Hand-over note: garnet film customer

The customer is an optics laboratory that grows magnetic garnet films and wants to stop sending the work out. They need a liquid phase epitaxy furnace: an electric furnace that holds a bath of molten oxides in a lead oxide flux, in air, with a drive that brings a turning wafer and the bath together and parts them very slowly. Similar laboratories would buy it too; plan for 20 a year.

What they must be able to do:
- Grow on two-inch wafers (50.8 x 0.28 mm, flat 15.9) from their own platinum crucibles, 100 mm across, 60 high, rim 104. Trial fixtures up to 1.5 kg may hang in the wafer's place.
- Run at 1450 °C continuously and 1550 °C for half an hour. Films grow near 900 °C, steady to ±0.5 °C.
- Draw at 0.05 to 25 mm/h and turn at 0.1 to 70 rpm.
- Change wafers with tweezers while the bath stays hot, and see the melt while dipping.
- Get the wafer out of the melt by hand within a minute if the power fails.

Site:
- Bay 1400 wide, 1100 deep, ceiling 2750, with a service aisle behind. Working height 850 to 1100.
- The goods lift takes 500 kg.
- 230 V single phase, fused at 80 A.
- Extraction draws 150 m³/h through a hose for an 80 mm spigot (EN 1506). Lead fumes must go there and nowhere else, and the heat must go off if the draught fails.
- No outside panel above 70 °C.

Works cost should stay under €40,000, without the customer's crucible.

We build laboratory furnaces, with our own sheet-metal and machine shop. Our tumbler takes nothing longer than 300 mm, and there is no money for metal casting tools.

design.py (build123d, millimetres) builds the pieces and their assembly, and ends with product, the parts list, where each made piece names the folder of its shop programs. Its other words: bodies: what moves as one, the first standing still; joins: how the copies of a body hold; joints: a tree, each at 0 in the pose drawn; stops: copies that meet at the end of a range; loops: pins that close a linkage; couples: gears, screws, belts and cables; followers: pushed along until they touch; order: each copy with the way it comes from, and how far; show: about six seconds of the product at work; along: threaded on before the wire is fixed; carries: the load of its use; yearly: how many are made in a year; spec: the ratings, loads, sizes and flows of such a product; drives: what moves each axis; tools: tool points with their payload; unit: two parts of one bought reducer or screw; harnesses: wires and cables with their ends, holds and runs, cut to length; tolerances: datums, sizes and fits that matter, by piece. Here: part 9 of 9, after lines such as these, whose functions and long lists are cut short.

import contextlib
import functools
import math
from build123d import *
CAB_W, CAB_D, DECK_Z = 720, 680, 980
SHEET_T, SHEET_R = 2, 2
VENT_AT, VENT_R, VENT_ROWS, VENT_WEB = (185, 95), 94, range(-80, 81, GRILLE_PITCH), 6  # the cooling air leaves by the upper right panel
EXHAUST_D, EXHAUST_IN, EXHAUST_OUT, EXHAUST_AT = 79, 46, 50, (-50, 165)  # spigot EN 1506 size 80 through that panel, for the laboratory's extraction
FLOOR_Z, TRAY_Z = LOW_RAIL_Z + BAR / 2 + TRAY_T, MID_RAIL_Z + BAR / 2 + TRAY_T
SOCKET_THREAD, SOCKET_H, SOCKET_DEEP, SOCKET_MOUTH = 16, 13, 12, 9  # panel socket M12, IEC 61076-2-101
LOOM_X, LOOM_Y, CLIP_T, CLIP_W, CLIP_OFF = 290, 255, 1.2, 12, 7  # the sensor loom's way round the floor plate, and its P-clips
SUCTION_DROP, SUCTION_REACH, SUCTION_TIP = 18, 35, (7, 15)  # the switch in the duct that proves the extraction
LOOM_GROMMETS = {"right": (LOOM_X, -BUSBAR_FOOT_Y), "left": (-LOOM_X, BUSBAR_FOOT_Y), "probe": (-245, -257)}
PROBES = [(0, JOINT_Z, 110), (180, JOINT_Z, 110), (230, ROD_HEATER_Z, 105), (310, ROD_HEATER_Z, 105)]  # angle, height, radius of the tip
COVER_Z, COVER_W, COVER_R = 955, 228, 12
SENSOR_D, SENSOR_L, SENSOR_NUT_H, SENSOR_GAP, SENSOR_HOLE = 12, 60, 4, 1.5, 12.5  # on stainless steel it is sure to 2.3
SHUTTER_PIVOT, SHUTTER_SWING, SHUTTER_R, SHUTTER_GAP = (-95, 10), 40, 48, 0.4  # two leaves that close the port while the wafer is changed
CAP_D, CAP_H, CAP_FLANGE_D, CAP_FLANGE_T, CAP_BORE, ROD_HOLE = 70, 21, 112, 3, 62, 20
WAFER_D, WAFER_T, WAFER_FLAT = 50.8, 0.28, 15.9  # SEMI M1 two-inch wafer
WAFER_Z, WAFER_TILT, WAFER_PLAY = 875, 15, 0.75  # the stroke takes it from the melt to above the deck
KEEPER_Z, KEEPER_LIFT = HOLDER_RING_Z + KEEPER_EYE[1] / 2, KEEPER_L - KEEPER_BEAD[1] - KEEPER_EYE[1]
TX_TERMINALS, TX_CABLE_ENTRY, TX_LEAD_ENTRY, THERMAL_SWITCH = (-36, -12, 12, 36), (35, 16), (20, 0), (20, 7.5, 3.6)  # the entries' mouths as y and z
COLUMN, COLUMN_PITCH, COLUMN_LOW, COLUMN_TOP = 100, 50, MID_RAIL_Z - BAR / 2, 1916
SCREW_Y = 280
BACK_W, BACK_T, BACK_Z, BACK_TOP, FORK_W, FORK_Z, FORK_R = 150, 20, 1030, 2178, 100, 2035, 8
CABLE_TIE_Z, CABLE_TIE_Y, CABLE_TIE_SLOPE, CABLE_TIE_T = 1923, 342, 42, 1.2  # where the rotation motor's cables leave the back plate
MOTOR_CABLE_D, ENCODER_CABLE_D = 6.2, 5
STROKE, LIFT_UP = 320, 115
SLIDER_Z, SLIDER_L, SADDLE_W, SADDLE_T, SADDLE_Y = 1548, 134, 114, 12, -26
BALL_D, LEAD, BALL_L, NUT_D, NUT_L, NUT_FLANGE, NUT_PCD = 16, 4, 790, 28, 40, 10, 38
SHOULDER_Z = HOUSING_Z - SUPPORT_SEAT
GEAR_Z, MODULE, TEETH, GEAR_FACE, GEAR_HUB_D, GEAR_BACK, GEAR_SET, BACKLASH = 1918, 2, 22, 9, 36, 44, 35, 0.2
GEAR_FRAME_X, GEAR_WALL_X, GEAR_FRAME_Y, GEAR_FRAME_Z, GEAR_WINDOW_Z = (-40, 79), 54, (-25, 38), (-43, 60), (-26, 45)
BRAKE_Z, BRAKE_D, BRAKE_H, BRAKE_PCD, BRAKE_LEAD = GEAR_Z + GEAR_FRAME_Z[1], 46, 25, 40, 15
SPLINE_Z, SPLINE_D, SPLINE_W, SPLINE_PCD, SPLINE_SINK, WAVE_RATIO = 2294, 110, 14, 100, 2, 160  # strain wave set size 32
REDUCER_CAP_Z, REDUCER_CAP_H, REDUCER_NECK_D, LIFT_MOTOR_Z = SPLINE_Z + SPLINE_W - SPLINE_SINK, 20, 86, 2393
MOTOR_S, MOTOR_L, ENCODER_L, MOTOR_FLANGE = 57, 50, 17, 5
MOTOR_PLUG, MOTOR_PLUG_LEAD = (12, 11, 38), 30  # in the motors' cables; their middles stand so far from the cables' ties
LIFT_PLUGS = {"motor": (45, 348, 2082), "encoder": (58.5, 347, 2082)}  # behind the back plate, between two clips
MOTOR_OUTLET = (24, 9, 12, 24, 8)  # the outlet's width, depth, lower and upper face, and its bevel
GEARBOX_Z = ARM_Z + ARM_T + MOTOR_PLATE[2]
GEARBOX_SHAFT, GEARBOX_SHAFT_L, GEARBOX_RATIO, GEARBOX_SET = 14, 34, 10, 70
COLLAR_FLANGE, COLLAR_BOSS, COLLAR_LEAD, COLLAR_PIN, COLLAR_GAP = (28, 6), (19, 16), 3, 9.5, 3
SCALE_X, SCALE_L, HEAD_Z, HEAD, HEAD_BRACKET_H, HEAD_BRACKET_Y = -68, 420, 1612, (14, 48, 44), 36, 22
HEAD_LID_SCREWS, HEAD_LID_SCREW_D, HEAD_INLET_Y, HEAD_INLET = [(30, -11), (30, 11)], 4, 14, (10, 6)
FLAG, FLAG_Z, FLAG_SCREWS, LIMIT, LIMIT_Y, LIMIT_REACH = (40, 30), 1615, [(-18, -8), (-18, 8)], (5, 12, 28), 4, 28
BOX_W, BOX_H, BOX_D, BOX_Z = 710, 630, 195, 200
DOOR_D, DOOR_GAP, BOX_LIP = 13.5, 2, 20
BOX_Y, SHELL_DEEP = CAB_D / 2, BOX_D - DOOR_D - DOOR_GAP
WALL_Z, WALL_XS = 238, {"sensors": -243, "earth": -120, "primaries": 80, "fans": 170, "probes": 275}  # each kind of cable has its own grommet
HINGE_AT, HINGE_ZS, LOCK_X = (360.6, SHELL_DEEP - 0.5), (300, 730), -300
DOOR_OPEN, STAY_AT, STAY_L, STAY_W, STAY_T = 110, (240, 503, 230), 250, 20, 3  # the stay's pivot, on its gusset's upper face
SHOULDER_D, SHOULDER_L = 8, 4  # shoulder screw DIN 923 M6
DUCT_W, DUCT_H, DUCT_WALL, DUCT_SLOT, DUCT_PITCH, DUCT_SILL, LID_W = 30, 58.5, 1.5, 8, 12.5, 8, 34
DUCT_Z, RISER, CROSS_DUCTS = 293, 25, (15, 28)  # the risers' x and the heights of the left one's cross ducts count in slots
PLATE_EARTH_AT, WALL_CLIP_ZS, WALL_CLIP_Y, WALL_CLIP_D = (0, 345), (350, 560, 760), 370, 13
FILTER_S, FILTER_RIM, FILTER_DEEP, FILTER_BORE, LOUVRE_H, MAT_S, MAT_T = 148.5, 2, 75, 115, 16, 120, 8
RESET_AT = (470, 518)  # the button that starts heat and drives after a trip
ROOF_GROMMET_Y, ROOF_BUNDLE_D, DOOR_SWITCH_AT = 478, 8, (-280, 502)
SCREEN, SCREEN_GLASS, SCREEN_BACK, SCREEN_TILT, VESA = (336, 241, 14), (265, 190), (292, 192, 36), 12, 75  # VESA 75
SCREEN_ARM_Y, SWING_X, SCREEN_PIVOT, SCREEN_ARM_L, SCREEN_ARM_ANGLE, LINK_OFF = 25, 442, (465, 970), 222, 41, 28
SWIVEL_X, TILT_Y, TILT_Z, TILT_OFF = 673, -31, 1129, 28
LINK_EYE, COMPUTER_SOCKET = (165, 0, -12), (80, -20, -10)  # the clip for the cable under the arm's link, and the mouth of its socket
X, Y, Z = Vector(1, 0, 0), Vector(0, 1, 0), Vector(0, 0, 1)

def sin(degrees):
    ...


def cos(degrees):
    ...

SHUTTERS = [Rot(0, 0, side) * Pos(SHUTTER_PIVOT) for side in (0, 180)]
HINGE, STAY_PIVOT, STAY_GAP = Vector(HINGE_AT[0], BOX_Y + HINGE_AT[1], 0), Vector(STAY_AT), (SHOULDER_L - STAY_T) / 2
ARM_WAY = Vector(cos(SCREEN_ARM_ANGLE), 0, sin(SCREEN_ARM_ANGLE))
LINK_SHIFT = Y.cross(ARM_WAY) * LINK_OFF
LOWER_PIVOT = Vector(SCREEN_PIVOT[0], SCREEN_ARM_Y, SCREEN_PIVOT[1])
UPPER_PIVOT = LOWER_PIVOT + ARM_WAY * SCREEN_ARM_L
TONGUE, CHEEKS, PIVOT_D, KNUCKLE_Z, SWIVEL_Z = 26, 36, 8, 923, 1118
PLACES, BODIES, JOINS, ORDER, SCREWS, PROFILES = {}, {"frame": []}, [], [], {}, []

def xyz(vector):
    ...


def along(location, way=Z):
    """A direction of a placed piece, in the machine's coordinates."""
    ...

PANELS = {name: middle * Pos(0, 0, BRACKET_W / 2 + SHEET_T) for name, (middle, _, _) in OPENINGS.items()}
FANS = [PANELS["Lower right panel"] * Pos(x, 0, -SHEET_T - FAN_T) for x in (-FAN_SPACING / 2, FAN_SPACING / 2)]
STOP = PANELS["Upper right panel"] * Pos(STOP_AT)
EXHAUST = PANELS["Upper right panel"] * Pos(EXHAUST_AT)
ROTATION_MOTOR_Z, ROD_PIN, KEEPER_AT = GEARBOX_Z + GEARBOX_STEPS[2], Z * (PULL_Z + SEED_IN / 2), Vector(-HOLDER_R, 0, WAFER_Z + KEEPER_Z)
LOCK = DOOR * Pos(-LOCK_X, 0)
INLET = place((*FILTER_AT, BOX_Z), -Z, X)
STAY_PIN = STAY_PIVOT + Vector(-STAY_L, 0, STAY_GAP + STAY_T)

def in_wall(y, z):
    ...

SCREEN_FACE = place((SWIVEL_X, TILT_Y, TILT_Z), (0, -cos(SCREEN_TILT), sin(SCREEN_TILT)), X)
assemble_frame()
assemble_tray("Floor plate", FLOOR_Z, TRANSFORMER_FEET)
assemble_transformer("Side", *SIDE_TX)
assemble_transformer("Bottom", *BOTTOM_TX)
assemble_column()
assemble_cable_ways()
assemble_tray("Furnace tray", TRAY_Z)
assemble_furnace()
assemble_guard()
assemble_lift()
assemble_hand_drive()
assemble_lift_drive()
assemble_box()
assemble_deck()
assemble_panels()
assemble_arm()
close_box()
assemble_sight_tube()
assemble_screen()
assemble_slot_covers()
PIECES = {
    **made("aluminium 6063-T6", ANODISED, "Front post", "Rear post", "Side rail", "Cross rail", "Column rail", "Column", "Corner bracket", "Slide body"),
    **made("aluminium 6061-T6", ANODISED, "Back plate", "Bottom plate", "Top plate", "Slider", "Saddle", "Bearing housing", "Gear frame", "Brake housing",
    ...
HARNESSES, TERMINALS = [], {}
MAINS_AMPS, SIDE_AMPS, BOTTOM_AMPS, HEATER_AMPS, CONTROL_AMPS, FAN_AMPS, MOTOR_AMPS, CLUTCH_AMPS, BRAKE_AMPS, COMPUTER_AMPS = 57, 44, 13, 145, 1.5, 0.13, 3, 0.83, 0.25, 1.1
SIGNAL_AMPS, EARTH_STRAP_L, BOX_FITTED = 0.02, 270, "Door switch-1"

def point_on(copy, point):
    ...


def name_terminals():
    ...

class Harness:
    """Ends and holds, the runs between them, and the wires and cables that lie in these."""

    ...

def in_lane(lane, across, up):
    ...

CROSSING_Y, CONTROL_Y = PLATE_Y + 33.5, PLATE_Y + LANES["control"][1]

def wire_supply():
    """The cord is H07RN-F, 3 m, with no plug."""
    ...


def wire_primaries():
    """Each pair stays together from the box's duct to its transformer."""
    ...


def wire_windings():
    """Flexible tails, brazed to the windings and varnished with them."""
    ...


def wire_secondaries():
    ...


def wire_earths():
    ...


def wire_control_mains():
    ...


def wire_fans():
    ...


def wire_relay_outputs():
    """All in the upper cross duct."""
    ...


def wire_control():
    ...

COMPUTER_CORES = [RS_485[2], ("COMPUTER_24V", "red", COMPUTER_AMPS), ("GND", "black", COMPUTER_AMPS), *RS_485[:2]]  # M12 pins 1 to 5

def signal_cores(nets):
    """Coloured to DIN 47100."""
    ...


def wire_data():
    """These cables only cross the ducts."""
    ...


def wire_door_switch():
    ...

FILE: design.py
def wire_sensors():
    """One loom comes down the front right and the rear left post, and runs round the floor plate, away from the power wires."""
    h = Harness("Sensor loom", BOX_FITTED)
    right, (corner,), rear, (rear_left,), left = [h.held(row) for row in ("right", "corner", "rear", "rear left", "left")]
    floor = h.nodes[corner][0].Z
    probes, switch, earth, west = [h.hold(name, (x, LOOM_Y, floor), -X) for name, x in (("probes", 240), ("switch", 110), ("earth", -120), ("west", WALL_XS["sensors"]))]
    heads = {k: h.clamps(f"TC{k}", "P M", "fork") for k in range(1, len(PROBES) + 1)}
    posts, drops = {"right": h.held("right post", 10, 12), "left": h.held("left post", 10)}, {}
    for k, (name, side) in enumerate((("right", 1), ("left", -1)), 1):
        drops[name] = h.hold(f"{name} drop", (*LOOM_GROMMETS[name], TRAY_Z + 33), -Z)
        h.dress(*posts[name], 25, -25, drops[name])
        h.dress(heads[k], 45, dict(y=-side * 95, z=625), -35, *h.held(f"{name} probe", 5), 55, drops[name])
    h.dress(heads[4], 42, -34, drops["right"])
    h.dress(drops["right"], dict(z=floor), *right, dict(y=LOOM_Y), probes)
    h.dress(probes, corner, switch)
    h.dress(switch, *rear, earth)
    h.dress(earth, rear_left, west)
    h.dress(drops["left"], 130, dict(y=LOOM_Y, z=230), dict(z=floor), west)
    h.dress(heads[3], 30, (*LOOM_GROMMETS["probe"], TRAY_Z + 30), dict(z=400), -35, *h.held("left leg", 5), 60, 50, *left, -35, (-262, LOOM_Y, floor), west)

    # what the loom serves on its way down, each with its clamps on X4
    sensors = {k: h.end_on(f"sensor {k}", f"Cover sensor-{k}", "lead", -Z * SENSOR_L, -Z) for k in (1, 2, 3)}
    suction = h.end_on("suction", "Suction switch-1", "lead", -Z * (SUCTION_TIP[1] + SENSOR_L), -Z)
    stop, socket = h.clamps("Stop", "11 12 31 32"), h.end_on("socket", "Screen socket-1", "lead", -Z * SOCKET_DEEP, -Z)
    switches = {k: h.end_on(f"switch {k}", f"Thermal switch-{k}", "lead", (-THERMAL_SWITCH[0] / 2, 0, THERMAL_SWITCH[2] / 2), -X) for k in (1, 2)}
    (front_rail,), (left_rail,) = h.held("front rail", 5), h.held("left rail", 10)
    h.dress(sensors[3], 17, dict(x=120, y=-282), -35, front_rail, 90, -45, posts["right"][0])
    h.dress(suction, 85, -45, posts["right"][0])
    h.dress(sensors[1], 115, dict(x=-309, y=120), -35, left_rail)
    h.dress(sensors[2], 17, dict(x=-40, y=282), -35, *h.held("rear rail", 5), 35, dict(x=-200, z=880), -45, posts["left"][0])
    h.dress(left_rail, 55, -45, posts["left"][0])
    h.hang(195, posts["right"][0], (300, -275, 850), (265, -230, 848), stop)  # these three loops let the panel and the deck come off
    h.hang(280, posts["right"][1], (320, -275, 700), (280, -210, 738), socket)
    deck, bar = h.stud("deck"), h.clamps("Floor bar", "R1")
    h.hang(205, left_rail, (-300, 140, 955), (-305, 200, 972), deck)
    h.dress(bar, 35, earth)
    h.wire("PE", deck, "Floor bar.R1", "6 mm2 green-yellow silicone")
    for k, row, fork in ((1, "side switch", switch), (2, "bottom switch", west)):
        (clip,) = h.held(row)
        h.dress(switches[k], dict(z=h.nodes[clip][0].Z), clip, 30, fork)
    fan_out = h.hold("terminals", (WALL_XS["sensors"], CROSSING_Y, DUCT_Z), Z)
    h.dress(west, dict(z=WALL_Z), dict(y=CROSSING_Y), fan_out)
    sensor_cable, switch_cable = ("3x0.5 PTFE cable", 4.3), ("2x0.5 PTFE cable", 4.2)

    def pnp(supply, output):
        return [(supply, "brown", 0.05), (output, "black", SIGNAL_AMPS), ("GND", "blue", 0.05)]

    for start, pins, kind, cores in ((sensors[2], "FA1 FB1 FC1", sensor_cable, pnp("SENSORS_24V", "SHUTTER_1")), (sensors[3], "FA2 FB2 FC2", sensor_cable, pnp("SENSORS_24V", "SHUTTER_2")),
                                     (suction, "FA3 FB3 FC3", sensor_cable, pnp("SENSORS_24V", "AIR_FLOWS")), (sensors[1], "FB4 FA4 FC4", sensor_cable, pnp("AIR_FLOWS", "COVER_ON")),
                                     (switches[1], "FA5 FB5", switch_cable, signal_cores(("COVER_ON", "SIDE_COOL"))),
                                     (switches[2], "FB6 FA6", switch_cable, signal_cores(("SIDE_COOL", "WINDINGS_COOL"))),
                                     (socket, "FC8 FA7 FC7 FA8 FB8", ("4x0.34 screened twisted-pair cable", 5.7), COMPUTER_CORES),
                                     (stop, "FA9 FA10 FB9 FB10", ("4x0.75 PTFE cable", 5.5), signal_cores(("STOP_1_OUT", "STOP_1_MID", "STOP_2_OUT", "STOP_2_MID")))):
        end = h.clamps("X4", pins)
        h.dress(end, 22, fan_out)
        h.cable(*kind, start, end, cores)

    # the thermocouples' cables go unbroken, up the box's right wall and over the controllers
    wall, top = h.held("wall"), BOX_Z + BOX_H - 20
    h.dress(probes, (WALL_XS["probes"], LOOM_Y + 15, WALL_Z), dict(y=WALL_CLIP_Y), dict(x=h.nodes[wall[0]][0].X), *wall)
    backs = {k: h.clamps(f"C{k}", "TP TM") for k in heads}
    for upper, lower in ((1, 3), (2, 4)):
        fork = h.hold(f"controller {upper}", h.nodes[backs[upper]][0] + Vector(-35, 0, 40), -Z)
        h.dress(wall[-1], dict(z=top), h.nodes[fork][0].Z - top, fork)
        for k in (upper, lower):
            h.dress(backs[k], 35, fork)
    for k in heads:  # coloured to IEC 60584-3
        h.cable("grey 2x0.75 screened PTFE compensating cable, type B", 5.4, heads[k], backs[k], [(f"TC{k}_PLUS", "grey", 0.001), (f"TC{k}_MINUS", "white", 0.001)])


# ---------------------------------------------------------------- puller and screen
PULLER_FITTED = "Cable tie-1"
DRIVER_TAILS, LIFT_TAILS, MOTOR_TAILS = {"motor": (115, 160), "encoder": (140, 180)}, {"motor": 35.5, "encoder": 46}, {"motor": 224, "encoder": 218}
# the loops that follow the lift: their length, and where they hang
ROTATION_LOOPS = {"motor": (565, (-90, 430, 1865), (-85, 485, 1770), (-88, 435, 1675), (-88, 325, 1645)),
                  "encoder": (580, (-85, 410, 1835), (-85, 430, 1725), (-95, 355, 1645), (-100, 245, 1635))}


def motor_cables(axis):
    """Plug, kind, diameter and cores of a motor's two cables; the lift's plugs hang between two clips, and screw together."""
    phases = [(f"{axis}_{phase}", colour, MOTOR_AMPS) for phase, colour in (("A1", "black"), ("A2", "green"), ("B1", "red"), ("B2", "blue"))]
    encoder = signal_cores([f"{axis}_{net}" for net in ("ENC_5V", "ENC_0V", "ENC_A", "ENC_NOT_A", "ENC_B", "ENC_NOT_B")])
    plugs = ("M12 5", "M8 8") if axis == "LIFT" else ("Micro-Fit 2x3", "Micro-Fit 2x4")
    return {"motor": (plugs[0], "4x0.5 screened robot cable", MOTOR_CABLE_D, [*phases, ("SCREEN", "screen")]),
            "encoder": (plugs[1], "6x0.14 screened twisted-pair robot cable", ENCODER_CABLE_D, [*encoder, ("SCREEN", "screen")])}


def wire_puller():
    """Six cables go up the column's middle chamber; each motor and the brake part from them at in-line plugs."""
    h = Harness("Column", PULLER_FITTED)
    core = Vector(0, BOX_Y + COLUMN / 2)
    foot, top = h.hold("foot", core + Z * (COLUMN_LOW - 5), -Z), h.hold("top", core + Z * (COLUMN_TOP + 10), Z)
    h.taut(foot, top, cover="braid")
    (low, high), drivers = h.held("motors", 13), h.hold("drivers", (-35, 492, 645), Z)
    h.hang(190, foot, (-12, 420, 345), low)
    h.taut(low, high)
    h.hang(90, high, drivers)
    corner, coils = h.hold("corner", in_lane("coils", 3 - RISER, 0), -X), h.hold("coils", in_lane("coils", -RISER, CROSS_DUCTS[1] - 3), Z)
    h.dress(foot, (-DUCT_PITCH, CROSSING_Y, 335), dict(z=in_lane("coils", 0, 0).Z), in_lane("coils", -7, 0), corner, duct="Bottom duct-1")
    h.dress(corner, in_lane("coils", -RISER, 0), coils, duct="Riser duct-2", cover="ties")
    for ref, name, rise in (("J2", "clutch", 25), ("J3", "brake", 20)):
        h.dress(coils, rise, 24, h.board(ref, name))

    tie = h.hold("tie", (-(BACK_W + MOTOR_CABLE_D + ENCODER_CABLE_D) / 2, CABLE_TIE_Y, CABLE_TIE_Z), (0, cos(CABLE_TIE_SLOPE), -sin(CABLE_TIE_SLOPE)), by="Cable tie-1")
    h.hang(210, top, (-20, 380, 1985), (-65, 352, 1980), tie)
    (lower,), lift, rotation = h.held("lift"), Harness("Lift motor leads", PULLER_FITTED), Harness("Rotation motor leads", PULLER_FITTED)
    (upper,), (_, deep, floor, _, bevel) = lift.held("lift leads"), MOTOR_OUTLET
    fork = lift.hold("fork", (12, 346, 2345), (-0.25, -0.15, 1))
    h.hang(115, top, lower)
    lift.hang(194, upper, (50, 354, 2200), fork, cover="ties")
    for k, (axis, leads) in enumerate((("LIFT", lift), ("TURN", rotation)), 1):
        for (name, (by, kind, d, cores)), x in zip(motor_cables(axis).items(), (-6, 6)):
            socket, plug = h.driver_plug(k, name), f"{name} {k}"
            outlet = leads.end_on(f"{name} outlet", f"Motor body-{k}", "lead", (x, MOTOR_S / 2 + deep - bevel / 2, floor + bevel / 2), Y - Z)
            halves = (h, plug, -Z, f"{leads.data['name']}.{name}"), (leads, name, Z, f"Column.{plug}")
            h.hang(DRIVER_TAILS[name][k - 1], socket, drivers)
            if leads is lift:
                for harness, half, out, mate in halves:
                    harness.end(half, LIFT_PLUGS[name], out, by=by, mates=mate)
                h.hang(LIFT_TAILS[name], plug, lower)
                leads.hang(LIFT_TAILS[name], name, upper)
                leads.hang(78, fork, outlet)
            else:
                copy, (post,), (length, *loop) = f"{name.capitalize()} plug-1", h.held(f"{name} post", d), ROTATION_LOOPS[name]
                for harness, half, out, mate in halves:
                    harness.end_on(half, copy, by, Vector(), out, drawn=copy, mates=mate)
                collar = leads.hold(f"{name} collar", point_on(copy, Z * (MOTOR_PLUG[2] / 2 - 3)), leads.nodes[name][1], by=copy)
                h.hang(length, tie, *loop, post)
                h.taut(post, plug)
                leads.taut(name, collar)
                leads.hang(MOTOR_TAILS[name], collar, outlet)
            h.cable(kind, d, socket, plug, cores)
            leads.cable(kind, d, name, outlet, cores)

    clutch, (clip,) = h.clamps("Clutch", "1 2"), h.held("clutch")
    h.dress(top, 35, 30, clip, -20, (-86, 344, 2062), 38, clutch)
    h.cable("blue 2x0.5 cable", 5, "J2", clutch, [("COILS", "red", CLUTCH_AMPS), ("CLUTCH_LOW", "black", CLUTCH_AMPS)])
    brake, mouth, cores = Harness("Brake lead", PULLER_FITTED), (0, core.Y - 30, BRAKE_Z + BRAKE_LEAD), [("COILS", "red", BRAKE_AMPS), ("BRAKE_LOW", "black", BRAKE_AMPS)]
    plug = h.end("brake", mouth, Y, by="Micro-Fit 2", row=xyz(X), mates="Brake lead.plug")
    h.dress(plug, 35, top)
    h.cable("2x0.5 cable", 5, "J3", plug, cores)
    ends = brake.end_on("coil", "Brake body-1", "lead", (0, BRAKE_D / 2 + 1, BRAKE_LEAD), Y), brake.end("plug", mouth, -Y, by="Micro-Fit 2", row=xyz(X), mates="Column.brake", fitted_in_place=True)
    brake.dress(*ends)
    brake.cable("2x0.5 cable", 5, *ends, cores)

def wire_scale():
    """The scale head's and the limit sensors' own cables go down the column's back and through the box's roof."""
    h = Harness("Scale and limits", PULLER_FITTED)
    (base,), (low, high), (loop,), (limits,), upper = h.held("scale", ROOF_BUNDLE_D), h.held("column", ROOF_BUNDLE_D), h.held("loop"), h.held("limits"), h.held("upper limit")
    fork = h.hold("board", (-233, 425, 800), Y)
    h.hang(110, fork, base)
    h.hang(305, base, (-45, ROOF_GROMMET_Y, 790), (0, ROOF_GROMMET_Y, BOX_Z + BOX_H), low)
    h.taut(low, high)
    h.hang(170, high, loop)
    head = h.end_on("head", "Scale head-1", "lead", (SCALE_X, HEAD_INLET_Y, -HEAD[2] / 2 - HEAD_INLET[1]), -Z)
    h.hang(505, head, (-105, 290, 1495), (-170, 310, 1425), (-175, 375, 1355), (-110, 435, 1310), loop)
    h.dress(high, 25, (60, 447, 1170), (70, 350, 1235), -25, limits, *upper)
    sensors = [h.end_on(f"sensor {k}", f"Limit sensor-{k}", "lead", (-8, 0, LIMIT[0] / 2), -X) for k in (1, 2)]
    for clip, sensor, z in zip((limits, upper[-1]), sensors, (1325, 1832)):
        h.dress(clip, 14, (79, 342, z), dict(y=316), (h.nodes[sensor][0].X, h.nodes[sensor][0].Y, z), sensor)
    h.hang(73, h.board("J6", "scale"), fork)
    for ref, name in (("J4", "lower limit"), ("J5", "upper limit")):
        h.dress(h.board(ref, name), 32, fork)
    h.cable("4x0.14 screened robot cable", 4.4, head, "J6", signal_cores(("+5V", "B", "A", "GND")))
    for sensor, ref, net in zip(sensors, ("J4", "J5"), ("LOWER_FREE", "UPPER_FREE")):
        h.cable("3x0.14 cable", 3.5, sensor, ref, [("+24V", "brown", SIGNAL_AMPS), (net, "black", SIGNAL_AMPS), ("GND", "blue", SIGNAL_AMPS)])


def wire_screen():
    """A moulded M12 cordset; one loop takes the arm's swing and lift, the other the screen's swivel and tilt."""
    h = Harness("Screen cable", "Computer case-1")
    clips, down = h.held("panel"), along(SCREEN_FACE, -Y)
    panel = h.end_on("panel", "Screen socket-1", "M12 5", Z * SOCKET_H, Z, exit=xyz(Y))
    computer = h.end_on("computer", "Computer case-1", "M12 5", COMPUTER_SOCKET, -Z, exit=xyz(down))
    eye = h.hold("link", point_on("Screen link-1", LINK_EYE), ARM_WAY, by="Screen link-1")
    h.hang(105, panel, clips[0])
    h.hang(102, *clips)
    h.hang(600, clips[1], (420, 20, 610), (540, 20, 800), eye)
    h.hang(290, eye, (690, 45, 1060), (750, 20, 1030), computer)
    h.cable("4x0.34 screened twisted-pair robot cable", 5.7, panel, computer, COMPUTER_CORES)


name_terminals()
wire_windings()
wire_secondaries()
wire_earths()
wire_supply()
wire_primaries()
wire_control_mains()
wire_fans()
wire_control()
wire_relay_outputs()
wire_data()
wire_door_switch()
wire_sensors()
wire_puller()
wire_scale()
wire_screen()


# ================================================================ what moves
def hinge(name, on_body, moves, at, axis, span=None, **words):
    return {"name": name, "type": "hinge", "on": on_body, "moves": moves, "at": xyz(at), "axis": xyz(axis), **({"range": span} if span else {}), **words}


def slide(*joint, **words):
    return {**hinge(*joint, **words), "type": "slide"}


PULL_SPEED, ROD_RPM, FAN_RPM = 30 / 3600, 80, 2700  # mm/s, 1/min, 1/min
COVER_LIFT, CAP_LIFT, DIP = 200, 130, -200
DOOR_HOME = -round(math.degrees(DOOR_GAP / BOX_W), 2)  # pushed past its latched place, the door bends the seal flat and meets the box

product = {
    "name": "Liquid phase epitaxy furnace",
    "yearly": 20,
    "pieces": PIECES,
    "bodies": BODIES,
    "joins": JOINS,
    "joints": [  # the levelling feet, the isolator's knob, the breakers' toggles and the handwheel's grip move too, but are drawn fast
        slide("lift", "frame", "carriage", (0, SCREW_Y, SLIDER_Z), Z, [LIFT_UP - STROKE, LIFT_UP]),
        hinge("lift screw", "frame", "screw", (0, SCREW_Y, SHOULDER_Z), Z),
        hinge("lift motor", "frame", "lift rotor", (0, SCREW_Y, LIFT_MOTOR_Z), Z),
        hinge("handwheel", "frame", "handwheel", (GEAR_WALL_X, SCREW_Y, GEAR_Z), X),
        hinge("rotation", "carriage", "rod", (0, 0, GEARBOX_Z), Z),
        hinge("rotation motor", "carriage", "rotation rotor", (0, 0, ROTATION_MOTOR_Z), Z),
        slide("cover", "frame", "cover", (0, 0, COVER_Z), Z, [0, COVER_LIFT], lifts_off=True, holds_by="hand"),
        slide("port cap", "cover", "port cap", (0, 0, COVER_Z + SHEET_T), Z, [0, CAP_LIFT], lifts_off=True),
        *[hinge(f"shutter {k + 1}", "cover", f"shutter {k + 1}", leaf.position + Z * (COVER_Z + 1.5 * SHEET_T), -Z, [0, SHUTTER_SWING],
                after={"lift": LIFT_UP, "port cap": LIFT_UP - COLLAR_GAP}, holds_by="hand")
          for k, leaf in enumerate(SHUTTERS)],
        slide("keeper", "rod", "keeper", KEEPER_AT, Z, [0, KEEPER_LIFT], after={"lift": LIFT_UP}),  # its weight keeps it on its lower stop
        *[hinge(f"fan {k + 1}", "frame", f"fan {k + 1}", fan.position, X) for k, fan in enumerate(FANS)],
        hinge("box fan", "frame", "box fan", INLET.position + Z * FILTER_DEEP, Z),
        slide("stop button", "frame", "stop head", STOP.position, -X, [0, 5]),
        slide("reset button", "frame", "reset head", in_wall(*RESET_AT).position, -X, [0, 4]),
        hinge("box door", "frame", "door", HINGE + Z * HINGE_ZS[0], -Z, [DOOR_HOME, DOOR_OPEN], after={"door lock": 90}, holds_by="hand"),
        hinge("door stay", "frame", "stay", STAY_PIVOT + Z * (SHOULDER_L / 2), -Z),
        hinge("door lock", "door", "lock", LOCK.position, Y, [0, 90], holds_by=["Lock plug-1", "Lock barrel-1"]),
        hinge("screen swing", "frame", "knuckle", (SWING_X, SCREEN_ARM_Y, KNUCKLE_Z), Z, [-90, 90], holds_by=["Screen knuckle-1", "Screen base-1"]),
        hinge("screen lift", "knuckle", "screen arm", LOWER_PIVOT, -Y, [-25, 25], holds_by=["Screen arm-1", "Screen knuckle-1"]),
        hinge("screen link", "knuckle", "screen link", LOWER_PIVOT + LINK_SHIFT, -Y),
        hinge("screen level", "screen arm", "screen head", UPPER_PIVOT, Y),
        hinge("screen swivel", "screen head", "screen yoke", (SWIVEL_X, SCREEN_ARM_Y, SWIVEL_Z), Z, [-20, 90], holds_by=["Screen yoke-1", "Screen head-1"]),
        hinge("screen tilt", "screen yoke", "screen", SCREEN_FACE.position, -X, [-45, 90 - SCREEN_TILT], holds_by=["Screen plate-1", "Screen yoke-1"]),
    ],
    "stops": [
        {"joint": "lift", "at": LIFT_UP - STROKE, "between": ["Slider-1", "Stop block-1"]},
        {"joint": "lift", "at": LIFT_UP, "between": ["Slider-1", "Stop block-2"]},
        {"joint": "cover", "at": 0, "between": ["Cover plug-1", "Roof board-1"]},
        {"joint": "port cap", "at": 0, "between": ["Port cap-1", "Cover plate-1"]},
        *[{"joint": f"shutter {k}", "at": end, "between": [f"Shutter-{k}", f"Shutter pin-{2 * k}"]} for k in (1, 2) for end in (0, SHUTTER_SWING)],
        *[{"joint": "keeper", "at": end, "between": ["Wafer keeper-1", "Substrate holder-1"]} for end in (0, KEEPER_LIFT)],
        {"joint": "box door", "at": DOOR_HOME, "between": ["Box door-1", "Box shell-1"]},
        {"joint": "box door", "at": DOOR_OPEN, "between": ["Stay rail-1", "Shoulder screw-1"]},
    ],
    "loops": [
        {"between": ["screen link", "screen head"], "at": xyz(UPPER_PIVOT + LINK_SHIFT), "axis": xyz(Y)},
        {"between": ["door", "stay"], "type": "slot", "at": xyz(STAY_PIN + Z * (SHOULDER_L / 2)), "axis": xyz(Z), "along": xyz(X)},
    ],
    "couples": [
        {"follows": "lift screw", "drive": "lift", "ratio": -360 / LEAD, "between": ["Ball screw-1", "Ball nut-1"], "unit": True},
        # the clutch counts as engaged, so its drum and the reducer's output are part of the screw's body; with clutch and brake let go,
        # the handwheel turns the screw alone, and reducer and motor stand
        {"follows": "lift motor", "drive": "lift screw", "ratio": -WAVE_RATIO, "between": ["Wave generator-1", "Flexspline-1"], "unit": True},
        {"follows": "handwheel", "drive": "lift screw", "ratio": -1, "between": ["Mitre gear-2", "Mitre gear-1"]},
        {"follows": "rotation motor", "drive": "rotation", "ratio": GEARBOX_RATIO, "between": ["Gearbox hub-1", "Gearbox shaft-1"], "unit": True},
    ],
    "followers": [{"joint": "port cap", "between": ["Port ring-1", "Rod collar-1"], "toward": -1}],
    "drives": [
        # the clutch's current is set so that it slips at 1.4 N m, which is 2000 N on the carriage
        {"joint": "lift", "by": ["Motor body-1", "Motor shaft-1"], "rated": 1000, "peak": 2000, "speed": round(PULL_SPEED, 4), "brake": True},
        {"joint": "rotation", "by": ["Motor body-2", "Motor shaft-2"], "rated": 3.5, "peak": 8, "speed": 6 * ROD_RPM, "brake": False},
        *[{"joint": joint, "by": by, "rated": 0.015, "peak": 0.02, "speed": 6 * FAN_RPM, "brake": False} for joint, by in (
            ("fan 1", ["Fan frame-1", "Fan rotor-1"]), ("fan 2", ["Fan frame-2", "Fan rotor-2"]), ("box fan", ["Filter fan-1", "Filter fan rotor-1"]))],
    ],
    "tools": [{"on": "Substrate holder-1", "at": [0, 0, WAFER_Z], "payload_kg": 2}],  # a crystal on the seed rod; the wire holder takes only its wafer
    "carries": [{"on": ["Crucible-1"], "newtons": 20}],  # the melt
    # each pair is set true and screwed together, its two dowel holes are drilled and reamed H7 through both, and it is marked and stays a pair
    "tolerances": {"together": [["Slide body", "Back plate"], ["Bottom plate", "Slide body"], ["Top plate", "Slide body"], ["Saddle", "Slider"], ["Arm foot", "Saddle"]]},
    "harnesses": HARNESSES,
    "order": ORDER,
    "show": [
        {"move": {"lift": DIP, "rotation": 360}, "seconds": 2},
        {"move": {"rotation": 720, "fan 1": 3600, "fan 2": 3600, "box fan": 3600}, "seconds": 1, "steady": True},
        {"move": {"lift": LIFT_UP, "rotation": 1080}, "seconds": 2},
        {"move": {"shutter 1": SHUTTER_SWING, "shutter 2": SHUTTER_SWING, "screen swivel": 25}, "seconds": 1},
    ],
    "spec": {
        "size": [1200, 900, 2460], "grams": 450000,
        "volts": 230, "watts": 13000, "ip": 20, "wafer": WAFER_D, "rpm": ROD_RPM, "range_c": [20, 1700],
        "hot": {f"{name}-{k + 1}": 1750 for name in ("U heater", "Rod heater") for k in range(len(PLACES[name]))},
        "wetted": ["Crucible-1", "Substrate holder-1", "Wafer keeper-1", "Substrate-1"], "meets": ["air", "PbO-B2O3 melt"],
        "flows": [
            # the cooling air, from a fan past the transformers, through the tray, up the casing's jacket and over the heaters' terminals to the panel's grille
            {"of": "air", "bar": 0, "in": xyz(FANS[0].position - X * 10), "out": xyz((PANELS["Upper right panel"] * Pos(*VENT_AT, -10)).position)},
            # room air with the fume, from the deck's opening along the trough and down the duct to the spigot
            {"of": "air", "bar": 0, "in": [CAP_FLANGE_D / 2 + 20, 0, DECK_Z - 10], "out": xyz(EXHAUST.position + X * (EXHAUST_OUT - 10))},
        ],
        "mates": [["Substrate-1", "wafer 50.8"], ["Screen plate-1", "VESA 75"], ["Reducer cap-1", "NEMA 23 mount"]],
    },
}
